**Background**

A medical courier flies samples and medicines from a hospital to small clinics that have a paved pad but no runway. It needs an electric drone that takes off and lands vertically and cruises on a fixed wing. Clinic staff, who are not pilots, load it by hand. The courier will take 20 a year.

**Goals**

- Carry 3 kg as two loads of 1.5 kg and at least 1 litre each, out full and back empty, without ballast.
- Fly 10 km at 80 km/h with the full load on one charge, with a minute of hover at each end.
- Keep 20 % more lift than weight with the full load, until the packs are down to 20 V.
- Taxi to the clinic door, turning on a radius of 1.5 m at most, taken at the middle of the main axle.

**Constraints**

- Empty mass 7 kg. Power from 22.2 V six-cell lithium packs, which the clinics can charge; at most 2,000 W in an empty hover.
- Span up to 2.4 m. For the van it comes apart into pieces of at most 1.5 × 1.0 m in plan.
- Loads: 4 g in flight at 10 kg, and 3 g on landing with the full load.
- It stands safely on a 5° slope, also during a pack change.
- Open propellers are ringed by the airframe, seen from above.
- One action by hand, from outside, cuts all drive power.
- The courier's camera (120 g, two M3 screws 62 mm apart) looks straight down, with 25° clear all round.
- Dry weather, strong sun.
- Works cost €9,000 with bought units; tooling at most €6,000 in all.

The maker is a small drone workshop with machining, turning, routing, laser cutting, printing, sheet forming and woodwork. Outside suppliers offer moulding, casting, composites, gears, coating and circuit boards.

The designer's answer:

**What has to hover**

I size the lift first. The brief wants 7 kg empty, but I don't trust that yet, so I carry 8 kg empty and 11 kg loaded, or 79 N and 108 N.

The usual layout is four lift rotors on booms with a pusher behind. It loses on two counts. Four discs with the area of one have twice its rim, so the guard that the brief asks for doubles. The lift motors and booms are also dragged along for the whole 10 km. A tail-sitter would stand about 1.6 m tall on a sloping pad and couldn't taxi. I choose two coaxial propellers on a tube that tilts through 90°: they lift in hover and pull in cruise, and one opening rings them both.

The 2,000 W limit sets their size. A 450 mm disc has 0.159 m², so 79 N needs 79^1.5 / √(2 × 1.225 × 0.159) = 1.1 kW ideally, and about 1.9 kW at 60 % overall efficiency. A 400 mm disc needs an eighth more, which is over the limit. While tilting, the blade tips sweep a radius of √(225² + 54²) = 231 mm. The body therefore gets a half-round cut-out of 252 mm radius. Two rails at the sides and a cross tube behind close the ring.

**A hole where the load should go**

The rotor now sits near the centre of gravity, where cargo belongs. If 3 kg went into the body 358 mm ahead of the tilt axis, the balance would shift by 300 × 3/11 = 82 mm. The nose fan would then need 108 × 140/785 = 19 N of its 20 N just for trim. So the load goes into the two wing roots, 40 mm ahead of the axis. There 3 kg shifts the balance by only 18 × 3/11 = 5 mm. Each bay holds about 1.2 litres and is shut from below by a tray on four screws.

Pitch and roll in hover come from three ducted fans: 80 mm in the nose and 70 mm in each wing. They only push up, and the nose fan has the most thrust and the longest lever, so I put the centre of gravity ahead of the tilt axis, where that fan can trim it. I place the packs to suit: one under each rail and a third across the nose, which puts it 58 mm ahead. The nose fan then trims with about 7 N. Differential propeller torque gives yaw.

**Tilting it**

The motors stand back to back on the tilt tube, so their weight balances. What remains is uneven flow. If it shifts 113 N of thrust by 30 mm, the drive must hold 3.4 N m. A 4.4 N m servo through a 20:40 gear pair gives about 4 N m rated and 8.4 N m peak. At the peak the teeth carry 8.4/0.020 = 420 N. On a 6 mm face at module 1 that is about 220 MPa in the pinion, so the pinion is alloy steel and the gear 7075. The 20 × 17 carbon tube runs in two 6901 bearings 510 mm apart. Under 113 N at mid-span it sees 14.4 N m / 375 mm³ = 38 MPa. A finger meets fixed posts 4° past each end, and a magnetic encoder reads the angle. There is no brake; the powered servo holds.

An elevon at full throw needs about 302 Pa × 0.075 m² × 0.126 m × 0.25 = 0.7 N m at 80 km/h. Its servo gives 0.65 N m rated and 1.3 N m peak through the linkage, enough for short full throws.

**A wing bent from flat sheet**

Moulded glass-epoxy would be lighter, but moulds for body, wings and tips would use up the €6,000, and 20 aircraft a year don't repay them. A solid core has some 13 litres per wing; at 60 kg/m³ that is 0.8 kg, and the bay still has to be cut out of it. Skins of 0.6 mm birch plywood weigh about 0.26 kg per wing, so I build skins over laser-cut ribs, most of them 1.5 mm thick.

This dictates the shape. Flat sheet bends only one way, so straight lines join root and seam at points of equal slope, and the leading edge keeps a radius of 10.6 mm. The face grain runs along the span so that the sheet takes that bend hot. On the wing only the tips curve both ways. They are vacuum formed in 0.4 mm ASA, and the body shells in 0.75 mm ASA, each on one cheap form. ASA also stands the sun. Elevons, fins and rudders are routed foam faced with 0.4 mm plywood. Odd-shaped brackets, cargo trays and hatches are printed in PA12, which needs no tooling. Clamps and bearing blocks are milled 6061.

At 4 g each wing lifts 160 N at 355 mm outside the cross tube, or 57 N m. If the main spar takes it all, its 21.8 × 20 mm section sees 57,000/297 = 192 MPa, which suits carbon tube. The spar slides 112 mm into the cross tube, and two M4 screws hold the wing.

On landing, 3 g puts 162 N on a main wheel, 80 mm off its leg: 13 N m. A 6 mm spring wire sees 610 MPa. A 5 mm one would see 1,060 MPa, too near yield after cold bending.

**Current, leads and access**

Three 4 Ah packs in parallel give 12 Ah. The loaded hover draws about 135 A, so they last 12/135 h, or 5 minutes. At full power of 235 A each pack gives 78 A, and with one pack lost the other two give 118 A each. An 80 A fuse would be tight at the first and blow at the second, so each pack has one of 125 A, and one blown fuse doesn't take the others with it. But the packs' plugs are rated at 90 A, and at 118 A they are nearly a third over. They and their leads must be larger, and so must fuses, controllers, the 250 A loop plug and the packs, which give 4 Ah × 30C = 120 A each, if the resized motors draw more. All the packs' positive leads meet at one loop plug under the belly. The main controllers' heat sinks lie in the cut-out wall, in the rotor's wash. Motor leads reach the tilt tube through a slack loop. Each wing has one latching plug.

Bulkheads, trays and rails are bonded in a jig. Most electronics go in before the lower shell closes the belly, and the tilt unit is built aside and clamped under the rails. Then come the legs, cover, wings, packs and propellers. The upper shell comes off with six screws for service, one of them behind the rear hatch.

**Check against the brief**

- Payload: met; two 1.5 kg bays of about 1.2 litres, no ballast. Each tray's four screws take a hex key.
- 10 km leg: to be tested. At nearly 12 kg with wiring, two minutes of hover use 5 Ah; with 80 % of the charge usable, 7.5 minutes of cruise may draw 37 A.
- Lift reserve: missed. I estimate 1.3 times the weight on full packs, but about 1.0 at 20 V. A bigger rotor would need a bigger cut-out. Until tests say otherwise, loaded landings belong early in the discharge. But a full leg ends late in it, so rotor and motors must be resized until they and the fans lift 1.2 times the finished weight at 20 V: 1.2 × 116 = 139 N, and more for the mass that this adds. It also takes a longer, wider body and a stronger tilt servo, as 1.2 × 113 N shifted by 30 mm already asks 4.1 N m of its rated 4. The tilted tips must still clear the pad; with the axis 282 mm up, they now do so by 282 − 231 = 51 mm.
- Taxi: met; the nose wheel steers 30° each way, 512 mm ahead of the main axle, so the radius is 512/tan 30° = 0.89 m.
- Empty mass: missed. Body 1.06, wings 1.60, fins 0.36, frame and tilt 0.91, propulsion 0.94, fans 0.60, gear 0.31, avionics 0.29 and packs 1.97 make 8.0 kg before some 0.8 kg of wiring. That is the price of wood and sheet plastic without moulds. Moulds would save only part of the missing 1.8 kg, which is 60 % of body, wings and fins. Will the courier take 8.8 kg, and what the larger rotor and the brakes add?
- Supply: met; 22.2 V six-cell packs. Hover power: missed by estimate; 1.9 kW at 8 kg becomes about 2.2 kW with the wiring. At that mass a rotor of 450 × 2.2/2.0 = 495 mm would only just meet the limit, so the new one must be larger, to carry what it and the brakes add, and its draw must be measured.
- Span: met, 2.17 m. Van: met; the body is 1.36 × 0.78 m and a wing 0.90 × 0.82 m. The fin braces come off first.
- 4 g: at 10 kg the spar holds by calculation if it is ordered with mostly lengthwise fibres, which bear over 500 MPa, and at the nearly 12 kg that it really weighs the stress is about a fifth higher. The lift acts 215 mm ahead of that spar, so the front spar and its socket must be worked out too; the joints are to be tested. 3 g landing: at the finished weight the wire sees 610 × 116/108 = 655 MPa, far below the 1,060 MPa refused above, and holds; the rest is to be tested.
- Slope: missed without chocks. It doesn't tip: that takes about 17°, or about 8° with only the nose pack out, so the rail packs come out first and go in last. But the wheels turn freely and have no brake, and on 5° some 8 N pulls it downhill. Both main wheels need a spring-applied brake, freed by a servo for taxiing, that locks the wheel until its tyre slips, since a pack change adds a hand's pull to the loaded 116 × sin 5° = 10 N.
- Ringed propellers: met; the tips turn on 225 mm, inside the 252 mm cut-out, the rails and the cross tube. Power cut: met, by the loop plug.
- Camera: met; it looks straight down from two M3 screws 62 mm apart, and about 30° is clear, limited by the nose-steering bracket.
- Sun and dry weather: to be tested; outside plywood is painted or varnished.
- Cost: not costed. Formed sheet, bent plywood, printing and bought carbon tube serve it, but before release the bought units and shop hours must be priced against the €9,000, and the forms and jigs against the €6,000.

**Short of lift, and free to roll**

The model that follows still lacks the larger rotor with its motors, stronger tilt servo and longer, wider body, the wheel brakes, and the larger plugs and leads, with fuses, controllers and packs to match the new motors. All three hold up its release, and so do the sums on the front spar and the cost, and the courier's answer on the mass.

design.py (build123d, millimetres) builds the pieces and their assembly, and ends with product, the parts list, where each made piece names the folder of its shop programs. Its other words: bodies: what moves as one, the first standing still; joins: how the copies of a body hold; joints: a tree, each at 0 in the pose drawn; loops: pins that close a linkage; couples: gears, screws, belts and cables; cables: drawn only; order: each copy with the way it comes from, and how far; show: about six seconds of the product at work; carries: the load of its use; yearly: how many are made in a year; spec: the ratings, loads, sizes and flows of such a product; drives: what moves each axis; tools: tool points with their payload; balances: it walks, flies, swims or balances. Part 1 of 5:

FILE: design.py
import functools
import math
from bisect import bisect_right

from build123d import *

# Airframe sizes: x from the centre line (+x is the left wing), y from the tilt axis (nose at -y), z from the chord plane.

CHORD_Z = 308  # the chord plane above the floor
GLUE = 0.1  # bond line under formed skins
SEAM_GAP = 0.15  # bond line between an upper and a lower skin
FIT, JOINER_FIT = 0.05, 0.2  # off each tube's diameter; the wing spars slide in and out, and are bought ground so much under size
PLY, THIN_PLY = 3, 1.5
LEAD_IN = 0.5  # chamfer at the mouths of bores and sockets

BODY_ROWS = [  # y, half width, height of the upper half, height of the pod on it, half width of the pod, depth of the lower half
    (-970, 6, 6, 0, 6, 6), (-945, 22, 22, 0, 20, 26), (-900, 46, 43, 0, 40, 52), (-850, 68, 59, 0, 60, 69),
    (-790, 88, 70, 0, 80, 81), (-730, 101, 73, 2, 90, 84), (-660, 109, 66, 10, 96, 74), (-590, 121, 55, 21, 96, 60),
    (-530, 136, 48, 26, 88, 54), (-480, 152, 48, 16, 76, 54), (-420, 175, 53, 1, 66, 57), (-350, 209, 56, 0, 60, 61),
    (-285, 251, 57, 0, 60, 63), (-216, 302, 57, 0, 60, 63), (-170, 341, 56, 0, 60, 63), (-110, 405, 55, 0, 60, 62), (-22, 530, 54, 0, 60, 60)]
NOSE_Y, FORK_Y, ROOT_X = BODY_ROWS[0][0], BODY_ROWS[-1][0], 302
SHELL, COVER_LAP = 0.75, 5  # mean wall; the upper shell is a cover, whose skirt laps over the lower one
CHINE = 5  # each half ellipse starts at this angle, which gives its rim draft
CUTOUT_R = 252
NOSE_FAN_Y, NOSE_FAN_Z, WELL_D, EXIT_D, DUCT_WALL = -785, 38, 104, 86, 1
NOSE_FAN_SCREW_R = 47
MAST_Y, MAST_TOP, MAST_FOOT_D, MAST_SCREW_X, MAST_SLOT = -500, 148, 18, 6, (12, 6)  # the slot passes the lead's plug
SHELL_SCREW = (227, -241)
NOSE_POST_Y, TRAY_POST_Y, ARM_SCREW = -890, -398, (275, 40)  # the cover's other screws go in from below and from behind
PITOT_D, PITOT_Y, BARB = 4, (-1022, -926), (3, 8)
ANTENNA_D = 6
HATCHES = {"front": (-632, 168, 176), "rear": (-341, 150, 158)}  # middle y, width, length
HATCH_R, HATCH_GAP, HATCH_PROUD, HATCH_SCREW_IN = 20, 0.4, 0.4, 7
RIM_T, RIM_LAP, RIM_LEDGE = 1.2, 6, 4
BULKHEAD_Y = [NOSE_FAN_Y - 55 - PLY, NOSE_FAN_Y + 55, -463, -CUTOUT_R - SHELL - PLY]  # front faces
TRAY_Z, TAB_W = 18, 16
STRINGER_X, STRINGER_H = 39, 24
TAB_X = {"avionics": 16, "payload": 52}
CAMERA_Y, CAMERA_SCREW_X, LENS_D = -302, 31, 30  # 30 degrees all round are clear of the nose gear and the rotor
POWER_Y, POWER_SIZE, POWER_HOLES, POWER_T, SPACER = -358, (100, 64), (92, 56), 2, 6
PILOT_Y, PILOT_SIZE, DAMPER, DAMPER_PITCH = -590, (50, 82, 16), (14, 14, 6), (34, 64)
ARMING, ARMING_Z, SWITCH_X, BUTTON_D = (26, 14, 28), -48, -26, 7
ESC_ANGLE, ESC_SINK = 50, (50, 26)  # the main controllers' heat sinks lie in the cut-out's wall, in the rotor wash
GROMMET_ANGLE, GROMMET_Z, GROMMET_HOLE = 10.5, -31, 26  # the motors' leads leave the wall here, sockets first
NOSE_ESC, NOSE_ESC_Z, NOSE_SINK, NOSE_PHASE_Z = (60, 30, 12), -22, (26, 24), -18  # its heat sink lies in the nose fan's outlet

# Tube frame
RAIL_X, RAIL_Z, RAIL_D, RAIL_BORE, RAIL_FRONT = 270, 4, 25, 22, -135
REAR_Y = 315
RING_R, SLIT, LUG_END, LUG_TOP, LUG_LOW, PINCH_X, ROOT_R = 15, 1.5, 25.5, 5, -7, 21, 5.5  # slit clamp round a rail
BLOCK_W, LEG_BLOCK_W, CORNER_REACH, CORNER_FLOOR = 30, 18, 42, 14.5
LONGERON_D, LONGERON = 16, ((RAIL_X, -125), (28, -500))
LONGERON_START = 18
WING_SCREW_Z = 24
PACK, PACK_X, PACK_Y, CRADLE_Z, CRADLE_T = (44, 155, 48), 254, 182, -13, 2.5
NOSE_PACK_Y = -682  # a third pack like those, which brings the centre of gravity 58 ahead of the rotor
FUSE, FUSE_AT = (12, 41, 8), (247.5, 234.5)  # MIDI
PACK_LEAD_X, PACK_LEAD_Z, LEAD_EYE_Y = (FUSE_AT[0], 237), -6, 118  # a pack's plus and minus along its cradle
PACK_SOCKET, PACK_SOCKET_AT = (22, 11, 15.5), (245, 282)  # XT90
TAIL_W, TAIL_T = PACK_SOCKET[0] + 6, 6  # the cradle's tail bears the plug's push and pull at each pack change
STRAP, STRAP_Y, NOSE_STRAP_X = (18, 1.2), (-22, 22), 52
NOSE_SOCKET_AT, NOSE_FUSE_AT = (54, -620), (50, -562)  # its plug points down, over the front hatch
RAIL_TIE_Y, RAIL_LEAD_ANGLES = (30, 84), (90, 112)  # a pack's plus and minus are tied on top of the rail
PLUG_Y, PLUG_Z = 86, 26
WING_PEG_D = 8  # of the fork node, in the root rib's nose

# Tilt drive and rotor
TILT_Z, TILT_D, TILT_BORE, TILT_HALF = -26, 20, 17, 226
BEARING_X, BEARING, SEAT_D, FLOAT = 255, (12, 24, 6), 14, 0.5  # inner face; bore, outside and width of a 6901
BLOCK_T, CAP_T, CAP_SCREW = 13, 3, (11, 13)
MODULE, GEAR_TEETH, PINION_TEETH, FACE_W, BACKLASH = 1, 40, 20, 6, 0.05
GEAR_X, HUB_D, HUB_L, PIN_D = 230, 22, 11, 3
PINION_Y = MODULE * (GEAR_TEETH + PINION_TEETH) / 2
TILT_RANGE, OVERRUN, POST_D, POST_BORE, POST_L = 90, 4, 7, 3.2, 12
SERVO_HOLES, SPLINE_D, SPLINE_TEETH, SPLINE_PLAY = (48, 10), 5.9, 25, 0.02  # standard 40 x 20 servo
SERVO_OFFSET = 10  # from its shaft to the middle of its case
MOTOR_CLAMP, MOTOR_CLAMP_X, MOTOR_BOLT_Y, MOTOR_PLATE_T, MOTOR_PCD = (38, 14, 8), 36, 14.5, 2.5, 30
STUB_PIN_IN, DOWEL_L, PIN_HOLE = 12, 8, 3.1  # pins clock the stubs and motors on the tilt tube, and its bearings on the rails
MOTOR_H, PROP_D, PROP_PITCH, PROP_HUB = 32, 450, 254, 10
PROP_ANGLE = {1: 60, -1: 127}

SWEEP, ROOT_LE = 27.6, -216
WING_X, SEAM_X = ROOT_X + 0.5, 905
SKIN_X = (WING_X + 2 * GLUE, SEAM_X - 2 * GLUE)
HINGE_Y, HINGE_GAP, HINGE_DEPTH = 462, 3, 4.5
SKIN_END = HINGE_Y - HINGE_GAP / 2
SKIN, TIP_SKIN, SKIN_GAP = 0.6, 0.4, 0.3  # the skins meet on a batten along each crest, and that seam is filled
CLOSING = 5  # toward the hinge both faces are plane, and close at this angle
FOIL = {1: dict(root=44, seam=25, hinge=11, nose=60), -1: dict(root=30, seam=18, hinge=5, nose=66)}  # heights of the crest, and at the hinge; the turn at which the round nose ends
CREST_Y = dict(root=50, seam=255)
NOSE_R = 10 + SKIN  # as tight as the skin is rolled
BATTEN = (10, 3)  # along each crest
TIP_ROWS = [  # x, leading edge, trailing edge, share of the seam's thickness
    (SEAM_X, 99, 548, 1), (935, 117, 547, 0.96), (965, 143, 546, 0.89), (995, 183, 545, 0.79), (1025, 243, 544, 0.65),
    (1050, 315, 542, 0.5), (1068, 388, 538, 0.35), (1079, 445, 530, 0.22), (1085, 482, 518, 0.1)]
TIP_X, TIP_EDGE = SEAM_X + 0.1, 1.6
FAN_X, FAN_Y, FAN_Z, FAN_RING_D, FAN_SCREW_R, FAN_PAD = 738, 384, 25, 78, 45, 42
FAN_LEAD, FAN_LEAD_SLOT = (FAN_X, 285), (18, 8)
ELEVON_SERVO_X, THROW = 590, 25
SERVO_WINDOW, SERVO_POCKET, WINDOW_U = (38, 31), (38, 48, 6), 3
RIB_X = {  # inboard faces
    "Root rib": WING_X, "Inner bay rib": 368, "Outer bay rib": 434, "Inner rib": 500,
    "Servo rib": ELEVON_SERVO_X + WINDOW_U - SERVO_WINDOW[0] / 2 - THIN_PLY, "Outer servo rib": ELEVON_SERVO_X + WINDOW_U + SERVO_WINDOW[0] / 2,
    "Inner fan rib": FAN_X - FAN_PAD - THIN_PLY, "Outer fan rib": FAN_X + FAN_PAD, "Outer rib": 842, "Seam rib": SEAM_X - THIN_PLY}
TIP_RIB_X, FORMER_W = 990, 9
BAY_X, BAY_BACK, BAY_FRONT = (WING_X + PLY, RIB_X["Inner rib"]), 43, 39  # a cargo bay in each root, at the centre of gravity, from so far behind the leading edge
CARGO_FLOOR, CARGO_WALL, CARGO_SCREW_IN, CARGO_PAD, ARCH = 1.2, 14, 8, (15, 3.5), 6
SPAR_D, SPAR_X = 22, (190, TIP_RIB_X + THIN_PLY)
FRONT_SPAR_D, FRONT_SPAR_X = 12, (RAIL_X + 15, FAN_X - FAN_PAD)
HINGE_SPAR_W, ELEVON_HINGES = 6, (-255, -85, 85, 255)
WING_MID = (WING_X + SEAM_X) / 2
ELEVON_HALF, ELEVON_CHORD, ELEVON_T, ELEVON_EDGE, ELEVON_BEVEL = 299, (144, 108), 16, 2.5, 7

FACING, WINDOW_R = 0.4, 6
FIN_X, FIN_T, FIN_EDGE_R = 311, 12, 5
CORE_T = FIN_T - 2 * FACING
FIN_FOOT, FIN_PEAK, FIN_TAIL, FIN_TOP, FIN_R = (-66, 42), 258, 405, 344, (170, 48)
RUDDER_Y, RUDDER_Z, RUDDER_GAP, RUDDER_BEVEL, RUDDER_HINGES = 335, 110, 2, 3, (135, 220, 300)
FIN_SPAR_D, FIN_SPARS, FIN_SOCKET_Z = 5, ((150, 220), (285, 295)), (-10, 20)  # y and top of each spar
RUDDER_SERVO_Z, LEAD_Z, LEAD_GROOVE = 172, 161.5, 4
BRACE_Y, BRACE_Z, BRACE_D, ANCHOR_H, EAR_T, PEG = 315, (122, 317), 3, 10, 3, (5, 3)

# Servo linkages: u along the hinge from the servo's middle, v aft from the hinge, w out of the surface
SLIM_SERVO, SHAFT_V, SERVO_LUG_V, SERVO_LUG_T = (30, 30, 10), 7, 19.5, 1.5
SHAFT_W = PLY + SERVO_LUG_T / 2
ARM_U, ARM_T, ARM_R = 17, 2, 16
ROD_D, ROD_BEND_R, ROD_LEG, SHORT_ROD, LONG_ROD = 2, 4, 9, 55, 106
HORN_TAB = (12, 26)
HINGE_D, HINGE_L = 3, 14

# Landing gear
WHEEL_D, WHEEL_W, WIRE_D, WIRE_BEND_R = 75, 26, 6, 12
AXLE_Z = WHEEL_D / 2 - CHORD_Z
LEG_D, LEG_X, LEG_Y, LEG_Z = 12, 293, 54, (-185, -6)
LEG_BOLT_Z, NOSE_BOLT_Z = -20, -62  # one cross bolt holds each leg
WHEEL_X, WHEEL_Y = 371, 36
NOSE_LEG_Y, NOSE_LEG_Z, NOSE_SOCKET_D = -476, (-138, 13), 18  # on the centre line
STEER_LEAD_X, STEER_LEAD_HOLE = 24, 14
BARREL_Z, STEER = (-182, -150), 30
COLLAR, TILLER_L, FERRULE = (11, 5.5), 8, (16, 14, 20)
END_PLAY = 0.2

# Keyed plugs: width, thickness and length of the socket, depth of its mouth, length of the plug's grip
MOTOR_PLUG, FEED_PLUG, FAN_PLUG, SERVO_PLUG = ((22, 10, 16), 8, 10), ((22, 11, 0), 7, 10), ((15, 7, 12), 6, 8), ((11, 4.5, 14), 8, 7)
HEAVY, MEDIUM, LIGHT, SERVO_LEAD, THIN = 5.5, 4.5, 3.2, 3, 2  # across wires of 6, 4 and 2.5 mm2, and leads of three and four fine cores
PHASE_D, FAN_PHASES = 12, 6  # three wires of 6, and of 1.5 mm2, in a braid
MOTOR_PLUG_X, TIE_X = 84, 168


# ---- Sections of body, wing and tip

def sin(a):
    return math.sin(math.radians(a))


def cos(a):
    return math.cos(math.radians(a))


def tan(a):
    return math.tan(math.radians(a))


def between(a, b, share):
    return tuple(p + (q - p) * share for p, q in zip(a, b))


def faired(rows, s):
    """The row at station s, on smooth curves through the given rows."""
    k = min(max(bisect_right([r[0] for r in rows], s) - 1, 0), len(rows) - 2)
    rate = lambda i: [(b - a) / (rows[i + 1][0] - rows[i][0]) for a, b in zip(rows[i], rows[i + 1])]
    slope = lambda i: [2 * p * q / (p + q) if p * q > 0 else 0 for p, q in zip(rate(max(i - 1, 0)), rate(min(i, len(rows) - 2)))]
    h = rows[k + 1][0] - rows[k][0]
    t = (s - rows[k][0]) / h
    return [(1 + 2 * t) * (1 - t) ** 2 * a + t * (1 - t) ** 2 * h * p + t * t * (3 - 2 * t) * b + t * t * (t - 1) * h * q
            for a, b, p, q in zip(rows[k], rows[k + 1], slope(k), slope(k + 1))]


def body_height(x, y, side):
    """Height of the body's outside over (side 1) or under (side -1) the chord plane."""
    _, half, high, pod, pod_half, deep = faired(BODY_ROWS, y)
    arc = (math.sqrt(1 - (x / half * cos(CHINE)) ** 2) - sin(CHINE)) / (1 - sin(CHINE))
    return high * arc + pod * max(1 - (x / pod_half) ** 2, 0) ** 1.5 if side > 0 else deep * arc


def body_line(y, side):
    half = faired(BODY_ROWS, y)[1]
    across = [-half * cos(CHINE + (180 - 2 * CHINE) * k / 24) / cos(CHINE) for k in range(25)]
    return [(x, body_height(x, y, side)) for x in across]


def leading_edge(x):
    return ROOT_LE + (x - ROOT_X) * tan(SWEEP)


def flat_height(y, side):
    return FOIL[side]["hinge"] + (HINGE_Y - y) * tan(CLOSING)


def foil(where, side, turn):
    """The point of the root's or the seam's section where the surface has turned so far from the leading edge: a round nose, a parabola to the crest, and one behind it."""
    crest, high, nose = CREST_Y[where], FOIL[side][where], FOIL[side]["nose"]
    if turn > 90:
        drop, share = flat_height(crest, side) - high, tan(turn - 90) / tan(CLOSING)
        return crest + 2 * drop * share / tan(CLOSING), high - drop * share ** 2
    swept = NOSE_R / cos(SWEEP)
    centre, reach = leading_edge(ROOT_X if where == "root" else SEAM_X) + swept, math.hypot(swept * cos(turn), NOSE_R * sin(turn))
    run, rise, slope = crest - centre, high - NOSE_R, tan(90 - max(turn, nose))
    knee = rise * tan(nose)
    t = (rise - slope * knee) / (rise + slope * (run - 2 * knee))
    return centre - swept ** 2 * cos(turn) / reach + 2 * t * (1 - t) * knee + t * t * run, NOSE_R ** 2 * sin(turn) / reach + rise * t * (2 - t)


# Turns at which the parabolas are drawn, about evenly spaced
FRONT_TURNS = {side: [90 - math.degrees(math.atan((8 - k) / (8 + 4 * k) / tan(half["nose"]))) for k in range(9)] for side, half in FOIL.items()}
BOW_TURNS = [90 + CLOSING * k / 3 for k in range(4)]


def wing_point(x, side, turn, depth=0, thick=0):
    """y and z at a depth under the surface, and further in for a square-cut rib that is so thick. Straight lines join equal turns, so flat sheet wraps the wing."""
    root, seam = foil("root", side, turn), foil("seam", side, turn)
    y, z = between(root, seam, (x - ROOT_X) / (SEAM_X - ROOT_X))
    taper = abs((seam[1] - root[1]) * sin(turn) - (seam[0] - root[0]) * cos(turn)) / (SEAM_X - ROOT_X)
    step = depth * math.hypot(1, taper) + taper * thick / 2
    return y + step * cos(turn), side * (z - step * sin(turn))


def wing_edges(x, side, depth, thick=0, gap=0):
    """A section from the upper (1) or lower (-1) crest to the hinge, or (0) from crest to crest round the nose."""
    if not side:
        nose = [(FOIL[1]["nose"] * k - FOIL[-1]["nose"] * (8 - k)) / 8 for k in range(9)]
        return [curve([wing_point(x, math.copysign(1, turn), abs(turn), depth, thick) for turn in turns]) for turns in ([-turn for turn in FRONT_TURNS[-1][::-1]], nose, FRONT_TURNS[1])]
    (y, z), *bow = [wing_point(x, side, turn, depth, thick) for turn in BOW_TURNS]
    return [curve([(y + gap, z), *bow]), *straights(bow[-1], (SKIN_END, side * (flat_height(SKIN_END, side) - depth / cos(CLOSING))))]


def tip_line(x, side):
    _, nose, tail, share = faired(TIP_ROWS, x)
    seam = [foil("seam", side, turn) for turn in (0, 35, *FRONT_TURNS[side], *BOW_TURNS[1:])]
    seam += [between(seam[-1], (SKIN_END, flat_height(SKIN_END, side)), t) for t in (0.33, 0.67, 1)]
    seam += [between(seam[-1], (TIP_ROWS[0][2], TIP_EDGE), t) for t in (0.35, 0.68, 1)]
    along = [(y - seam[0][0]) / (seam[-1][0] - seam[0][0]) for y, _ in seam]
    edge = [TIP_EDGE * min(u * 8, 1) for u in along]
    return [(nose + (tail - nose) * u, e + (z - e) * share) for u, e, (_, z) in zip(along, edge, seam)]


def inset(line, s, side, depth, thick=0):
    """The points of a section at station s, moved in by depth square to the surface, and further for a square-cut rib that is so thick."""
    here, before, after, points = line(s, side), line(s - 0.5, side), line(s + 0.5, side), []
    for k, (u, z) in enumerate(here):
        a, b = here[max(k - 1, 0)], here[min(k + 1, len(here) - 1)]
        du, dz = ((q - p) / math.dist(a, b) for p, q in zip(a, b))
        slope = abs((after[k][1] - before[k][1]) * du - (after[k][0] - before[k][0]) * dz)
        step = depth * min(math.hypot(1, slope), 3) + slope * thick / 2
        if abs(dz) > 0.25 and step * du > 0.4 * z - 1e-6:  # near the rim it moves in sideways
            points.append((u + (step - 0.4 * z * du) / dz, round(0.6 * z, 6)))
        elif k == len(here) - 1:
            points.append((u, z - step / du))
        else:
            points.append((u + step * dz, z - step * du))
    return [(u, side * z) for u, z in points]


def station(line, s):
    return Plane((0, s, 0), (1, 0, 0), (0, -1, 0)) if line is body_line else Plane.YZ.offset(s)


def curve(points):
    return Edge.make_spline([Vector(*p) for p in points], parameters=list(range(len(points))))


def straights(*points):
    return [Edge.make_line(a, b) for a, b in zip(points, points[1:])]


def skin_face(line, s, side, depth):
    """A face of a formed shell, and the corners of the rims before and after it: the cover's skirt, or a tip's trailing edge. Both have draft."""
    points = inset(line, s, side, depth)
    if line is tip_line:
        points[-1] = (points[-1][0] - depth, points[-1][1])
        return [], points, [(points[-1][0] + 0.2, 0)]
    if side < 0:
        return [], points, []
    flare = line(s, side)[-1][0] - inset(line, s, side, SHELL)[-1][0] + 0.3
    points = [(u + math.copysign(flare, u) * max(1 - min(k, len(points) - 1 - k) / 3, 0) ** 2, z) for k, (u, z) in enumerate(points)]
    return [(points[0][0] - 0.3, -COVER_LAP)], points, [(points[-1][0] + 0.3, -COVER_LAP)]


def skin_section(line, s, side, outer, inner):
    """The cut through a shell that lies between two depths under the surface."""
    (a_start, a, a_end), (b_start, b, b_end) = skin_face(line, s, side, outer), skin_face(line, s, side, inner)
    return station(line, s) * Face(Wire([curve(a), *straights(a[-1], *a_end, *b_end, b[-1]), curve(b), *straights(b[0], *b_start, *a_start, a[0])]))


def full_section(line, s, depth, thick=0):
    """The whole section, upper and lower half, at a depth under the surface."""
    a, b = inset(line, s, 1, depth, thick), inset(line, s, -1, depth, thick)
    if line is tip_line:
        a[-1], b[-1] = ((p[-1][0] - depth, p[-1][1]) for p in (a, b))
    for k in (0, -1) if line is body_line else (0,):
        a[k] = b[k] = (max(a[k][0], b[k][0]) if k == 0 else min(a[k][0], b[k][0]), 0)
    return Face(Wire([curve(a), curve(b), *(straights(a[-1], b[-1]) if line is not body_line else [])]))


BODY_STATIONS = [NOSE_Y + (FORK_Y - NOSE_Y) * k / 36 for k in range(37)]
TIP_STATIONS = [TIP_X, 925, 945, 965, 984, 1002, 1018, 1032, 1045, 1056, 1065, 1072, 1077.5, 1081.5, TIP_ROWS[-1][0] - TIP_SKIN]


@functools.cache
def body_skin(side, outer=0, inner=SHELL):
    return Solid.make_loft([skin_section(body_line, y, side, outer, inner).outer_wire() for y in BODY_STATIONS])


@functools.cache
def body_room():
    """All that lies inside the shells and their bond line."""
    return Solid.make_loft([station(body_line, y) * full_section(body_line, y, SHELL + GLUE).outer_wire() for y in BODY_STATIONS])


def on_body(x, y, side):
    """The plane that touches the body's outside there, facing out."""
    h = lambda dx, dy: body_height(x + dx, y + dy, side)
    normal = Vector(h(-0.5, 0) - h(0.5, 0), h(0, -0.5) - h(0, 0.5), side).normalized()
    return Plane((x, y, side * h(0, 0)), Vector(0, 1, 0).cross(normal), normal)


@functools.cache
def foil_points(x, side):
    if x > SEAM_X:
        edge = curve(tip_line(x, side))
        return [tuple(edge @ (k / 400))[:2] for k in range(401)]
    return [(y, side * z) for y, z in (wing_point(x, side, k / 10) for k in range(10 * (90 + CLOSING) + 1))] + [(HINGE_Y, FOIL[side]["hinge"])]


def wing_height(x, y, side):
    points = foil_points(x, side)
    k = min(max(bisect_right([p[0] for p in points], y), 1), len(points) - 1)
    a, b = points[k - 1], points[k]
    return between(a, b, (y - a[0]) / (b[0] - a[0]))[1]


def on_wing(x, y, side):
    h = lambda dx, dy: wing_height(x + dx, y + dy, side)
    normal = Vector(h(-5, 0) - h(5, 0), h(0, -5) - h(0, 5), 10 * side).normalized()
    return Plane((x, y, side * h(0, 0)), Vector(0, 1, 0).cross(normal), normal)


def rounded_polygons(corners, radius):
    with BuildSketch() as sketch:
        for points in corners:
            Polygon(*points, align=None)
        fillet(sketch.vertices(), radius)
    return sketch.sketch


def bore(d, depth):
    """Sinks a bore with a lead-in along +Z at the present locations."""
    Cylinder(d / 2, depth, align=UP, mode=Mode.SUBTRACT)
    Cone(d / 2 + LEAD_IN, d / 2, LEAD_IN, align=UP, mode=Mode.SUBTRACT)


def mirrored(shape):
    with BuildPart() as part:
        add(shape)
        mirror(about=Plane.YZ, mode=Mode.REPLACE)
    return part.part


UP, DOWN = (Align.CENTER, Align.CENTER, Align.MIN), (Align.CENTER, Align.CENTER, Align.MAX)
LONGERON_WAY = (Vector(*LONGERON[1]) - Vector(*LONGERON[0])).normalized()
LONGERON_L = math.dist(*LONGERON) - LONGERON_START
SHELL_SCREWS = [on_body(s * SHELL_SCREW[0], SHELL_SCREW[1], 1) for s in (1, -1)]
HATCH_SCREWS = {name: [on_body(0, y + s * (length / 2 - HATCH_SCREW_IN), -1) for s in (-1, 1)] for name, (y, _, length) in HATCHES.items()}
MAST_PLANE, NOSE_POST_FOOT, STEER_LEAD = on_body(0, MAST_Y, 1), on_body(0, NOSE_POST_Y - 4, -1), on_body(STEER_LEAD_X, NOSE_LEG_Y, -1)
MAST_SCREWS = [MAST_PLANE.shift_origin(MAST_PLANE.from_local_coords((s * MAST_SCREW_X, 0))) for s in (1, -1)]
ANTENNA_Y = BULKHEAD_Y[0] - ANTENNA_D / 2 - 0.1
GROMMETS = [Plane(Vector(0, 0, GROMMET_Z) + (out := Vector(s * cos(GROMMET_ANGLE), -sin(GROMMET_ANGLE))) * (CUTOUT_R + SHELL / 2), z_dir=out) for s in (1, -1)]
ARMING_Y = BULKHEAD_Y[2] + PLY + ARMING[1] / 2


# ---- Body

def shell_openings(side):
    """What is routed out of a shell, seen from above."""
    with BuildSketch() as sketch:
        Circle(CUTOUT_R)
        with Locations((0, NOSE_FAN_Y)):
            Circle((WELL_D if side > 0 else EXIT_D) / 2)
        if side > 0:
            with Locations((0, MAST_Y)):
                SlotOverall(*MAST_SLOT, rotation=90)
        else:
            for y, width, length in HATCHES.values():
                with Locations((0, y)):
                    RectangleRounded(width, length, HATCH_R)
            for x, y, d in (0, NOSE_LEG_Y, NOSE_SOCKET_D - 1), (STEER_LEAD_X, NOSE_LEG_Y, STEER_LEAD_HOLE - 2), (0, ANTENNA_Y, ANTENNA_D), (SWITCH_X, ARMING_Y, BUTTON_D):
                with Locations((x, y)):
                    Circle(d / 2 + 1)
            with Locations((0, ARMING_Y)):
                RectangleRounded(ARMING[0] + 2, ARMING[1] + 2, 3.5)
    return sketch.sketch


def trim(side, xs, ys, past=-SEAM_GAP / 2):
    """Keeps what lies between these limits, and reaches so far past the chord plane."""
    with Locations((xs[0], ys[0], -side * past)):
        Box(xs[1] - xs[0], ys[1] - ys[0], 150, align=(Align.MIN, Align.MIN, Align.MIN if side > 0 else Align.MAX), mode=Mode.INTERSECT)


def shell_holes(side):
    """Planes and diameters of the screws' holes."""
    return [*[(plane, 3.2) for plane in SHELL_SCREWS], *[(plane, 2.4) for plane in MAST_SCREWS]] if side > 0 else [(NOSE_POST_FOOT, 3.2)]


def shell(side):
    skin, openings = body_skin(side), shell_openings(side)
    with BuildPart() as part:
        add(skin)
        trim(side, (-ROOT_X, ROOT_X), (NOSE_Y + GLUE, 0), COVER_LAP + 1 if side > 0 else -SEAM_GAP / 2)
        extrude(openings, 150, both=True, mode=Mode.SUBTRACT)
        for plane, d in shell_holes(side):
            with Locations(plane):
                Cylinder(d / 2, 10, mode=Mode.SUBTRACT)
    return part.part


def make_upper_shell():
    return shell(1)


def make_lower_shell():
    return shell(-1)


def hatch(name):
    skin, (y, width, length) = body_skin(-1, -HATCH_PROUD, SHELL), HATCHES[name]
    with BuildPart() as part:
        add(skin)
        with BuildSketch(), Locations((0, y)):
            RectangleRounded(width - 2 * HATCH_GAP, length - 2 * HATCH_GAP, HATCH_R)
        extrude(amount=-150, mode=Mode.INTERSECT)
        with Locations(*[plane.offset(HATCH_PROUD - 0.1) for plane in HATCH_SCREWS[name]]):
            Cylinder(3.2, 2, align=UP, mode=Mode.SUBTRACT)
            Cylinder(1.6, 10, mode=Mode.SUBTRACT)
        if name == "rear":
            with Locations((0, CAMERA_Y)):
                Cylinder(LENS_D / 2 + 4, 300, mode=Mode.SUBTRACT)
        else:
            with BuildSketch(), Locations((0, y - length / 2 + 26)), GridLocations(10, 0, 6, 1):  # cooling air for the nose pack
                SlotOverall(24, 4, rotation=90)
            extrude(amount=-150, mode=Mode.SUBTRACT)
    return part.part


def make_front_hatch():
    return hatch("front")


def make_rear_hatch():
    return hatch("rear")


def hatch_rim(name):
    """Bonded inside the belly: the hatch lies on its ledge and is screwed to the inserts in its two bosses."""
    skin, (y, width, length) = body_skin(-1, SHELL + 0.02, SHELL + RIM_T), HATCHES[name]
    with BuildPart() as part:
        add(skin)
        with BuildSketch():
            with Locations((0, y)):
                RectangleRounded(width + 2 * RIM_LAP, length + 2 * RIM_LAP, HATCH_R + RIM_LAP)
                RectangleRounded(width - 2 * RIM_LEDGE, length - 2 * RIM_LEDGE, HATCH_R - RIM_LEDGE, mode=Mode.SUBTRACT)
            with Locations(*[(0, plane.origin.Y) for plane in HATCH_SCREWS[name]]):
                Circle(HATCH_SCREW_IN)
        extrude(amount=-150, mode=Mode.INTERSECT)
        with Locations(*[plane.offset(-SHELL - RIM_T / 2) for plane in HATCH_SCREWS[name]]):
            Cylinder(5, 6.5, align=DOWN)
            Cylinder(2, 14, mode=Mode.SUBTRACT)
    return part.part


def make_front_hatch_rim():
    return hatch_rim("front")


def make_rear_hatch_rim():
    return hatch_rim("rear")


def make_cutout_wall():
    room = body_room()
    with BuildPart() as part:
        with BuildSketch():
            Circle(CUTOUT_R + SHELL)
            Circle(CUTOUT_R, mode=Mode.SUBTRACT)
            with Locations((0, FORK_Y - PLY - GLUE)):
                Rectangle(4 * CUTOUT_R, 2 * CUTOUT_R, align=(Align.CENTER, Align.MAX), mode=Mode.INTERSECT)
        extrude(amount=100, both=True)
        add(room, mode=Mode.INTERSECT)
        with PolarLocations(CUTOUT_R, 2, -ESC_ANGLE, 2 * ESC_ANGLE - 180, endpoint=True):
            Box(20, ESC_SINK[0] + 2, ESC_SINK[1] + 2, mode=Mode.SUBTRACT)
        with Locations(*GROMMETS):
            Cylinder(GROMMET_HOLE / 2, 20, mode=Mode.SUBTRACT)
    return part.part


def bulkhead(k, windows, trays=()):
    """windows: x, z, width and height, on both sides; trays: whose tabs it takes."""
    y = BULKHEAD_Y[k] + PLY / 2
    outline = full_section(body_line, y, SHELL + GLUE, PLY)
    with BuildPart() as part:
        with BuildSketch():
            add(outline)
            for x, z, width, height in windows:
                with Locations((x, z), (-x, z)):
                    RectangleRounded(width, height, min(width, height) * 0.4, mode=Mode.SUBTRACT)
            for tray in trays:
                with Locations(*[(s * TAB_X[tray], TRAY_Z + PLY / 2) for s in (1, -1)]):
                    Rectangle(TAB_W + 0.2, PLY + 0.2, mode=Mode.SUBTRACT)
            if y > LONGERON[1][1]:
                x = LONGERON[0][0] + (y - LONGERON[0][1]) * LONGERON_WAY.X / LONGERON_WAY.Y
                with Locations((x, RAIL_Z), (-x, RAIL_Z)):
                    SlotOverall(21.6, LONGERON_D + 0.2, mode=Mode.SUBTRACT)
            if len(trays) > 1:
                with Locations(*[(s * STRINGER_X, TRAY_Z + PLY + STRINGER_H / 2) for s in (1, -1)]):
                    Rectangle(PLY + 0.2, STRINGER_H + 0.2, mode=Mode.SUBTRACT)
        extrude(amount=PLY)
    return part.part


def make_nose_bulkhead():
    return bulkhead(0, [(32, -4, 44, 70)])


def make_fan_bulkhead():
    return bulkhead(1, [(38, -30, 56, 56), (32, 46, 44, 24), (68, 15, 32, 26)], ["avionics"])


def make_gear_bulkhead():
    return bulkhead(2, [(104, -1, 54, 48), (56, -26, 34, 24), (18, 39, 26, 22)], ["avionics", "payload"])


def make_fork_bulkhead():
    return bulkhead(3, [(42, -22, 66, 60), (42, 38, 66, 20), (126, -3, 80, 82), (226, -6, 40, 30)], ["payload"])


def tray(name, front, rear, halves, windows, holes, shelves=(), sockets=()):
    """A plate between two bulkheads, with two tabs into each. halves: its half width at the front and at the rear; shelves: where it is wider."""
    a, b = BULKHEAD_Y[front] + PLY, BULKHEAD_Y[rear]
    with BuildPart() as part:
        with BuildSketch():
            Polygon((-halves[0], a), (halves[0], a), (halves[1], b), (-halves[1], b), align=None)
            with Locations(*[(s * TAB_X[name], y) for s in (1, -1) for y in (a, b)]):
                Rectangle(TAB_W, 2 * PLY)
            for y, width, length in shelves:
                with Locations((0, y)):
                    RectangleRounded(width, length, 6)
            for x, y, width, length in windows:
                with Locations((x, y)):
                    RectangleRounded(width, length, min(length / 3, 6), mode=Mode.SUBTRACT)
            for x, y, d in holes:
                with Locations((x, y)):
                    Circle(d / 2, mode=Mode.SUBTRACT)
            for spot in sockets:
                with Locations(spot):
                    Rectangle(PACK_SOCKET[0] + 0.2, PACK_SOCKET[1] + 0.2, mode=Mode.SUBTRACT)
        extrude(amount=PLY)
    return part.part


def grid(pitch, y=0):
    return [(sx * pitch[0] / 2, y + sy * pitch[1] / 2) for sx in (1, -1) for sy in (1, -1)]


def make_avionics_tray():
    windows = [(0, PILOT_Y, 56, 44), (0, NOSE_PACK_Y, 56, 26), (0, -645, 56, 20), (0, -533, 52, 26), (0, MAST_Y + 8, 56, 36)]
    return tray("avionics", 1, 2, (42, 42), windows, [], [(-577, 140, 118)], [NOSE_SOCKET_AT])


def make_payload_tray():
    holes = [(x, y, 5) for x, y in grid(POWER_HOLES, POWER_Y) + grid((2 * CAMERA_SCREW_X, 0), CAMERA_Y)[::2]] + [(0, TRAY_POST_Y, 3.2)]
    windows = [(0, POWER_Y, 66, 56), (0, CAMERA_Y + 8, 42, 54), (0, -430, 58, 40), *[(s * 66, -282, 40, 30) for s in (1, -1)]]
    return tray("payload", 2, 3, (66, 96), windows, holes)


def make_tray_stringer():
    """A keel on both trays, through the gear bulkhead: it carries the nose, which the cover doesn't. X aft, Y up."""
    a, b = BULKHEAD_Y[1] + PLY, BULKHEAD_Y[3]
    with BuildPart() as part:
        with BuildSketch():
            Polygon((a, 0), (b, 0), (b, 8), (b - 130, STRINGER_H), (a + 180, STRINGER_H), (a, 7), align=None)
            with Locations(*[(BULKHEAD_Y[2] + k * 44, STRINGER_H / 2) for k in (-2, -1, 1, 2)]):
                SlotOverall(32, 10, mode=Mode.SUBTRACT)
        extrude(amount=PLY)
    return part.part


def make_nose_cradle():
    """Under the avionics tray: the pack's plate, and a lip at each end of it."""
    reach = PACK[1] / 2 + 0.5
    with BuildPart() as part:
        with BuildSketch():
            Rectangle(2 * reach, PACK[0])
            with GridLocations(NOSE_STRAP_X, 0, 3, 1):
                RectangleRounded(42, PACK[0] - 16, 6, mode=Mode.SUBTRACT)
        extrude(amount=CRADLE_T)
        with Locations(*[(s * (reach + CRADLE_T / 2), 0) for s in (1, -1)]):
            Box(CRADLE_T, PACK[0] - 8, CRADLE_T + 12, align=UP)
    return part.part


ARM_RIB_X = (CUTOUT_R - 0.8, ROOT_X - PLY)
CABLE_WAY, CABLE_WAYS = (38, 14), [(sum(ARM_RIB_X) / 2, z) for z in (28, -30)]


def make_arm_end_rib():
    outline = full_section(body_line, FORK_Y - PLY / 2, SHELL + GLUE, PLY)
    middle = sum(ARM_RIB_X) / 2
    with BuildPart() as part:
        with BuildSketch():
            add(outline)
            with Locations((middle, 0)):
                Rectangle(ARM_RIB_X[1] - ARM_RIB_X[0], 200, mode=Mode.INTERSECT)
            with Locations((RAIL_X, RAIL_Z)):
                Circle(RAIL_D / 2 + 0.1, mode=Mode.SUBTRACT)
            with Locations(*CABLE_WAYS):
                SlotOverall(*CABLE_WAY, mode=Mode.SUBTRACT)
            with Locations(ARM_SCREW):
                Circle(1.2, mode=Mode.SUBTRACT)
        extrude(amount=PLY)
    return part.part


def make_arm_side_rib():
    cut = (body_room() & Pos(ROOT_X, 0) * Box(10, 600, 300, align=(Align.MIN, Align.CENTER, Align.CENTER))).faces().sort_by(Axis.X)[0]
    outline = Plane.YZ.offset(ROOT_X).to_local_coords(cut)
    with BuildPart() as part:
        with BuildSketch():
            add(outline)
            for y, z, height in (-63, 0, 56), (-131, 0, 38):
                with Locations((y, z)):
                    RectangleRounded(62, height, 14, mode=Mode.SUBTRACT)
        extrude(amount=PLY)
    return part.part


NOSE_ESC_X, NOSE_SINK_Z = EXIT_D / 2 + 1.5, NOSE_PHASE_Z - 6 - NOSE_SINK[0] / 2


def make_nose_duct():
    """The well of the nose fan, its ledge, and the outlet under it."""
    room, top, low = body_room(), 100, -100
    with BuildPart() as part:
        with BuildSketch(Plane.XZ):
            Polygon((EXIT_D / 2, low), (EXIT_D / 2 + DUCT_WALL, low), (EXIT_D / 2 + DUCT_WALL, NOSE_FAN_Z - 2), (WELL_D / 2 + DUCT_WALL, NOSE_FAN_Z - 2),
                    (WELL_D / 2 + DUCT_WALL, top), (WELL_D / 2, top), (WELL_D / 2, NOSE_FAN_Z), (EXIT_D / 2, NOSE_FAN_Z), align=None)
        revolve(axis=Axis.Z)
        with Locations((0, 0, NOSE_FAN_Z - 1)), PolarLocations(NOSE_FAN_SCREW_R, 3):
            Cylinder(3.6, 9, align=DOWN)
        for z in 25, -30:  # feet on the two bulkheads
            with Locations((0, 49.3, z), (0, -49.3, z)):
                Box(10, 11.4, 10)
        with Locations((0, 0, NOSE_FAN_Z)), PolarLocations(NOSE_FAN_SCREW_R, 3):
            Cylinder(0.9, 12, align=DOWN, mode=Mode.SUBTRACT)
        with Locations((-NOSE_ESC_X, 0, NOSE_ESC_Z)):  # the controller's seat
            Box(6, NOSE_ESC[1] + 2, NOSE_ESC[0] + 2, align=(Align.MIN, Align.CENTER, Align.CENTER))
        Cylinder(EXIT_D / 2, 2 * top, mode=Mode.SUBTRACT)
        with Locations((-NOSE_ESC_X, 0, NOSE_SINK_Z - NOSE_SINK[0] / 2 - 0.3)):  # its window, for the heat sink and the fan's plug
            Box(12, NOSE_SINK[1] + 0.6, NOSE_SINK[0] + MOTOR_PLUG[0][1] + 1.5, align=UP, mode=Mode.SUBTRACT)
        add(room.moved(Pos(0, -NOSE_FAN_Y)), mode=Mode.INTERSECT)
    return part.part


def make_nose_cap():
    room = body_room()
    with BuildPart() as part:
        add(room.moved(Pos(0, -NOSE_Y)))
        Box(100, 30, 100, mode=Mode.INTERSECT)
        with Locations(Plane.XZ):
            Cone(BODY_ROWS[0][1] + 1, PITOT_D / 2 + 1, 5, align=UP)
            Cylinder(PITOT_D / 2 + 0.1, 60, mode=Mode.SUBTRACT)
    return part.part


def shell_cleat(s):
    plane = SHELL_SCREWS[s < 0]
    face = BULKHEAD_Y[3] + PLY
    with BuildPart() as part:
        with Locations((s * SHELL_SCREW[0], face, plane.origin.Z - 4)):
            Box(16, 18, 26, align=(Align.CENTER, Align.MIN, Align.CENTER))
        with Locations(plane.offset(-SHELL - 0.45)):
            Box(80, 80, 40, align=UP, mode=Mode.SUBTRACT)
            Cylinder(1.15, 11, align=DOWN, mode=Mode.SUBTRACT)
        with Locations(plane.offset(-SHELL - 0.05)):
            Cylinder(3.5, 1, align=DOWN)
            Cylinder(1.15, 2, align=DOWN, mode=Mode.SUBTRACT)
    return part.part


def make_left_shell_cleat():
    return shell_cleat(1)


def make_right_shell_cleat():
    return shell_cleat(-1)


def arm_cleat(s):
    """Bonded in the cover, and screwed through the arm's end rib."""
    room, face = body_room(), Plane((s * ARM_SCREW[0], FORK_Y - PLY - 0.05, ARM_SCREW[1]), (1, 0, 0), (0, 1, 0))
    with BuildPart() as part:
        with Locations(face.origin - (0, 0, 3.2)):
            Box(22, 14, 12, align=(Align.CENTER, Align.MAX, Align.MIN))
        with Locations(face):
            Cylinder(0.9, 8, align=DOWN, mode=Mode.SUBTRACT)
        add(room, mode=Mode.INTERSECT)
    return part.part


def make_left_arm_cleat():
    return arm_cleat(1)


def make_right_arm_cleat():
    return arm_cleat(-1)


def cover_post(y, foot):
    """Hangs bonded in the cover; a screw goes into its foot from below."""
    room, low, top = body_room(), foot.origin.Z + 9, body_height(0, y, 1)
    with BuildPart() as part:
        with BuildSketch(Plane.XZ.offset(-y)):
            Polygon((0, low), (3.5, low), (3.5, top - 13), (8, top - 5), (8, top + 5), (2.5, top + 5), (2.5, low + 4), (0, low + 4), align=None)
        revolve(axis=Axis((0, y, 0), (0, 0, 1)))
        with Locations(foot):
            Cylinder(4, 12, align=DOWN)
            Cylinder(1.15, 10, align=DOWN, mode=Mode.SUBTRACT)
        add(room, mode=Mode.INTERSECT)
    return part.part


def make_nose_post():
    return cover_post(NOSE_POST_Y, NOSE_POST_FOOT.offset(-SHELL))


def make_tray_post():
    return cover_post(TRAY_POST_Y, Plane((0, TRAY_POST_Y, TRAY_Z + PLY), z_dir=(0, 0, -1)))


def make_fork_node():
    """Joins a rail to its longeron, and carries the wing's front peg; origin where their axes meet."""
    rail = Plane((0, RAIL_FRONT - LONGERON[0][1], 0), z_dir=(0, 1, 0))
    longeron = Plane((0, 0, 0), z_dir=LONGERON_WAY)
    with BuildPart() as part:
        with Locations(rail.offset(-8)):
            Cylinder(RAIL_D / 2 + 2.5, 58, align=UP)
        with Locations(longeron):
            Cylinder(LONGERON_D / 2 + 4, 55, align=UP)
        with Locations(Plane.YZ.offset(WING_X - RAIL_X - 0.3)):
            Cylinder(WING_PEG_D / 2 + 2, 22, align=DOWN)
            Cylinder(WING_PEG_D / 2, PLY + 1, align=UP)
            with Locations((0, 0, PLY + 1)):
                Cone(WING_PEG_D / 2, WING_PEG_D / 2 - 1, 1.5, align=UP)
        with Locations(rail.offset(50).reverse()):
            bore(RAIL_D + 0.2, 50)
        with Locations(longeron.offset(55).reverse()):
            bore(LONGERON_D + 0.2, 55 - LONGERON_START)
    return part.part


def make_keel_node():
    """Takes both longerons and the nose leg, on the front of the gear bulkhead."""
    back, foot = BULKHEAD_Y[2], NOSE_BOLT_Z - 7
    ends = [Plane((s * LONGERON[1][0], LONGERON[1][1], RAIL_Z), z_dir=(-s * LONGERON_WAY.X, -LONGERON_WAY.Y, 0)) for s in (1, -1)]
    with BuildPart() as part:
        with Locations(*[end.offset(-2) for end in ends]):
            Cylinder(LONGERON_D / 2 + 2.5, 60, align=UP)
        with Locations((0, back, RAIL_Z)):
            Box(142, 2.5, 24, align=(Align.CENTER, Align.MAX, Align.CENTER))
            Box(72, 32, 3, align=(Align.CENTER, Align.MAX, Align.CENTER))
        with Locations((0, NOSE_LEG_Y, NOSE_LEG_Z[1] + 3)):
            Cylinder(NOSE_SOCKET_D / 2, NOSE_LEG_Z[1] + 3 - foot, align=DOWN)
            Box(6, back - NOSE_LEG_Y, 58, align=(Align.CENTER, Align.MIN, Align.MAX))
        with Locations((0, back, 0)):
            Box(300, 100, 200, align=(Align.CENTER, Align.MIN, Align.CENTER), mode=Mode.SUBTRACT)
        with Locations(*ends):
            Cylinder(LONGERON_D / 2 + 0.1, 70, align=UP, mode=Mode.SUBTRACT)
        with Locations((0, NOSE_LEG_Y, foot)):
            bore(LEG_D + 0.2, NOSE_LEG_Z[1] - foot)
            Cylinder(3, 100, align=UP, mode=Mode.SUBTRACT)
        with Locations(*[Plane((s * (NOSE_SOCKET_D / 2 - 0.5), NOSE_LEG_Y, NOSE_BOLT_Z), z_dir=(s, 0, 0)) for s in (1, -1)]):
            Cylinder(3.5, 2, align=UP, mode=Mode.SUBTRACT)
            Cylinder(1.6, 10, mode=Mode.SUBTRACT)
    return part.part


MAST_Z = round(MAST_PLANE.origin.Z) + 3


def make_mast_foot():
    """Stands on the cover, and is screwed from inside it."""
    skin = body_skin(1)
    with BuildPart() as part:
        with Locations((0, MAST_Y, MAST_Z + 6)):
            Cylinder(MAST_FOOT_D / 2, 16, align=DOWN)
            Cone(MAST_FOOT_D / 2, 4.2, 3, align=UP)
            Cylinder(4.2, 7, align=UP)
            Cylinder(2.2, 40, mode=Mode.SUBTRACT)
        with Locations(Plane((0, MAST_Y, MAST_Z + 13), z_dir=(0, 0, -1))):
            bore(6.2, 13)
        with Locations(*MAST_SCREWS):
            Cylinder(0.9, 13, mode=Mode.SUBTRACT)
        with Locations(MAST_PLANE.offset(-SHELL + 0.1)):
            Box(40, 40, 20, align=DOWN, mode=Mode.SUBTRACT)
        add(skin, mode=Mode.SUBTRACT)
    return part.part


def sleeve(outside, inside, length):
    with BuildPart() as part:
        Cylinder(outside / 2, length, align=UP)
        if inside:
            Cylinder(inside / 2, length, align=UP, mode=Mode.SUBTRACT)
    return part.part


def make_board_spacer():
    return sleeve(POST_D, POST_BORE, SPACER)


POWER_PADS = {  # X and Y of the leads' plus and minus
    "supply": ((2.9, 24), (18, 24)), "main": ((22, -24), (33, -24)), "wing fan": ((43, 4), (43, -4)),
    "nose fan": ((-30, 24), (-36, 14)), "regulator": ((36, 15), (37, 22)), "nose pack": (None, (28, 25))}
HEAVY_PADS, POWER_SOCKET = ("supply", "main", "nose fan", "nose pack"), (0, -26)


def pad_sides(name):
    return (1, -1) if name in ("supply", "main", "wing fan") else (1,)


def make_power_board():
    with BuildPart() as part:
        with BuildSketch():
            RectangleRounded(*POWER_SIZE, 3)
            with Locations(*grid(POWER_HOLES)):
                Circle(1.6, mode=Mode.SUBTRACT)
            for name, poles in POWER_PADS.items():
                with Locations(*[(s * pole[0], pole[1]) for pole in poles if pole for s in pad_sides(name)]):
                    Circle(2.2 if name in HEAVY_PADS else 1.5, mode=Mode.SUBTRACT)  # for leads of 6 and 2.5 mm2
        extrude(amount=POWER_T)
    return part.part


# ---- Clamps on the tube frame: the tube's axis is Z, up is Y

def clamp_outline(lugs, corners=()):
    """A ring with a lug on one side or on both, joined to a polygon; inside corners take the cutter's radius."""
    with BuildSketch() as sketch:
        Circle(RING_R)
        for lug in lugs:
            Polygon(*[(lug * x, y) for x, y in ((0, LUG_LOW), (LUG_END, LUG_LOW), (LUG_END, LUG_TOP), (0, LUG_TOP))[::lug]], align=None)
        if corners:
            Polygon(*corners, align=None)
        face = sketch.face()
        hollow = lambda v: sum(face.is_inside((v.X + 0.3 * cos(a), v.Y + 0.3 * sin(a))) for a in range(5, 360, 15))
        inner, outer = [v for v in sketch.vertices() if hollow(v) > 13], [(v.X, v.Y) for v in sketch.vertices() if hollow(v) < 8]
        fillet(inner, ROOT_R)
        fillet([v for v in sketch.vertices() if any(math.dist((v.X, v.Y), p) < 0.01 for p in outer)], 1.5)
    return sketch.face()


def slit_clamp(lug, outline, width, screws):
    with BuildPart() as part:
        extrude(outline, width / 2, both=True)
        with Locations(*[Plane((0, 0, s * width / 2), z_dir=(0, 0, -s)) for s in (1, -1)]):
            bore(RAIL_D, width)
        with Locations((lug * LUG_END, 0)):
            Box(2 * LUG_END, SLIT, width, mode=Mode.SUBTRACT)
        with Locations(*[Plane((lug * PINCH_X, 0, z), z_dir=(0, 1, 0)) for z in screws]):
            Cylinder(1.7, LUG_TOP, align=UP, mode=Mode.SUBTRACT)
            Cylinder(1.5, -LUG_LOW, align=DOWN, mode=Mode.SUBTRACT)
    return part.part


BLOCK_FACE, BLOCK_AXIS, BLOCK_SCREWS = BEARING_X - RAIL_X, TILT_Z - RAIL_Z, (-8, 8)
CAP_HOLES = [(sy * CAP_SCREW[0], sz * CAP_SCREW[1]) for sz in (1, -1) for sy in (1, -1)]  # from the tilt axis, the upper pair first
CAP_THREAD, CAP_HALF, STUB_ROOM_D = 7, 17.5, 20
SPLIT_SCREWS = [(s * PINCH_X, z) for s in (1, -1) for z in BLOCK_SCREWS]

def split_outline(half):
    """The upper (1) or lower (-1) half of the clamp that hangs the tilt unit on a rail."""
    back, foot = BLOCK_FACE + BLOCK_T, BLOCK_AXIS - 19
    whole = clamp_outline([1, -1], ((BLOCK_FACE, foot), (back, foot), (back, 0), (BLOCK_FACE, 0)))
    with BuildSketch() as sketch:
        add(whole)
        with Locations((0, half * (50 + SLIT / 2))):
            Rectangle(100, 100, mode=Mode.INTERSECT)
        Circle(RAIL_D / 2, mode=Mode.SUBTRACT)
        chamfer([v for v in sketch.vertices() if math.hypot(v.X, v.Y) < RAIL_D / 2 + 0.01], LEAD_IN)
    return sketch.face()


def make_rail_cap():
    outline = split_outline(1)
    with BuildPart() as part:
        extrude(outline, BLOCK_W / 2, both=True)
        with Locations(*[Plane((x, 0, z), z_dir=(0, 1, 0)) for x, z in SPLIT_SCREWS]):
            Cylinder(1.7, LUG_TOP, align=UP, mode=Mode.SUBTRACT)
        with Locations(Plane((0, 0, 0), z_dir=(0, 1, 0))):
            Cylinder(PIN_D / 2, RING_R, align=UP, mode=Mode.SUBTRACT)
    return part.part


def make_bearing_block():
    outline = split_outline(-1)
    with BuildPart() as part:
        extrude(outline, BLOCK_W / 2, both=True)
        with Locations(*[Plane((x, 0, z), z_dir=(0, 1, 0)) for x, z in SPLIT_SCREWS]):
            Cylinder(1.5, -LUG_LOW, align=DOWN, mode=Mode.SUBTRACT)
        with Locations(Plane((BLOCK_FACE, BLOCK_AXIS, 0), (0, 0, -1), (1, 0, 0))):
            bore(BEARING[1], BEARING[2])  # H7 seat of a 6901
            Cylinder(STUB_ROOM_D / 2, BLOCK_T, align=UP, mode=Mode.SUBTRACT)
            with Locations(*CAP_HOLES[:2]):
                Cylinder(1.5, CAP_THREAD, align=UP, mode=Mode.SUBTRACT)
                Cylinder(1.25, CAP_THREAD + 2, align=UP, mode=Mode.SUBTRACT)
            with Locations(*CAP_HOLES[2:]):
                Cylinder(1.5, BLOCK_T, align=UP, mode=Mode.SUBTRACT)
    return part.part


LEG_BLOCK_END, LEG_BLOCK_FOOT, FLANGE_T, SPAR_SOCKET = WING_X - RAIL_X, -36, 6, 18
FLANGE_TOP, WING_SCREW_HOLE = WING_SCREW_Z - RAIL_Z + 6, 4.5


def leg_block_outline():
    end = LEG_BLOCK_END
    return clamp_outline([-1], ((13.5, LEG_BLOCK_FOOT), (end, LEG_BLOCK_FOOT), (end, FLANGE_TOP), (end - FLANGE_T, FLANGE_TOP), (end - FLANGE_T, 9), (0, 9), (13.5, 0)))


def make_leg_block():
    end, blank = LEG_BLOCK_END, slit_clamp(-1, leg_block_outline(), LEG_BLOCK_W, (0,))
    with BuildPart() as part:
        add(blank)
        with Locations(Plane((LEG_X - RAIL_X, LEG_BLOCK_FOOT, 0), z_dir=(0, 1, 0))):
            bore(LEG_D, LEG_Z[1] - RAIL_Z - LEG_BLOCK_FOOT)
        with Locations((LEG_X - RAIL_X, LEG_BOLT_Z - RAIL_Z)):
            Cylinder(PIN_HOLE / 2, LEG_BLOCK_W, mode=Mode.SUBTRACT)
        with Locations(Plane((end, 0, 0), z_dir=(-1, 0, 0))):
            bore(FRONT_SPAR_D, SPAR_SOCKET)
        with Locations(Plane((end, WING_SCREW_Z - RAIL_Z, 0), z_dir=(-1, 0, 0))):
            Cylinder(WING_SCREW_HOLE / 2, FLANGE_T, align=UP, mode=Mode.SUBTRACT)
    return part.part


CORNER_NECK, CORNER_SOCKET_D = 17, 29


def corner_clamp_outline():
    return clamp_outline([1], ((-CORNER_REACH - 1, -RING_R), (0, -RING_R), (0, RING_R), (-CORNER_REACH - 1, RING_R)))


def make_corner_clamp():
    """Clamps the rear tube; the rail's end is bonded in its socket."""
    blank = slit_clamp(1, corner_clamp_outline(), BLOCK_W, BLOCK_SCREWS)
    with BuildPart() as part:
        add(blank)
        with Locations(Plane((-CORNER_NECK, 0, 0), z_dir=(-1, 0, 0))):
            Box(60, 60, 60, align=UP, mode=Mode.SUBTRACT)
            Cylinder(CORNER_SOCKET_D / 2, CORNER_REACH - CORNER_NECK, align=UP)
        with Locations(Plane((-CORNER_REACH, 0, 0), z_dir=(1, 0, 0))):
            bore(RAIL_D, CORNER_REACH - CORNER_FLOOR)
    return part.part
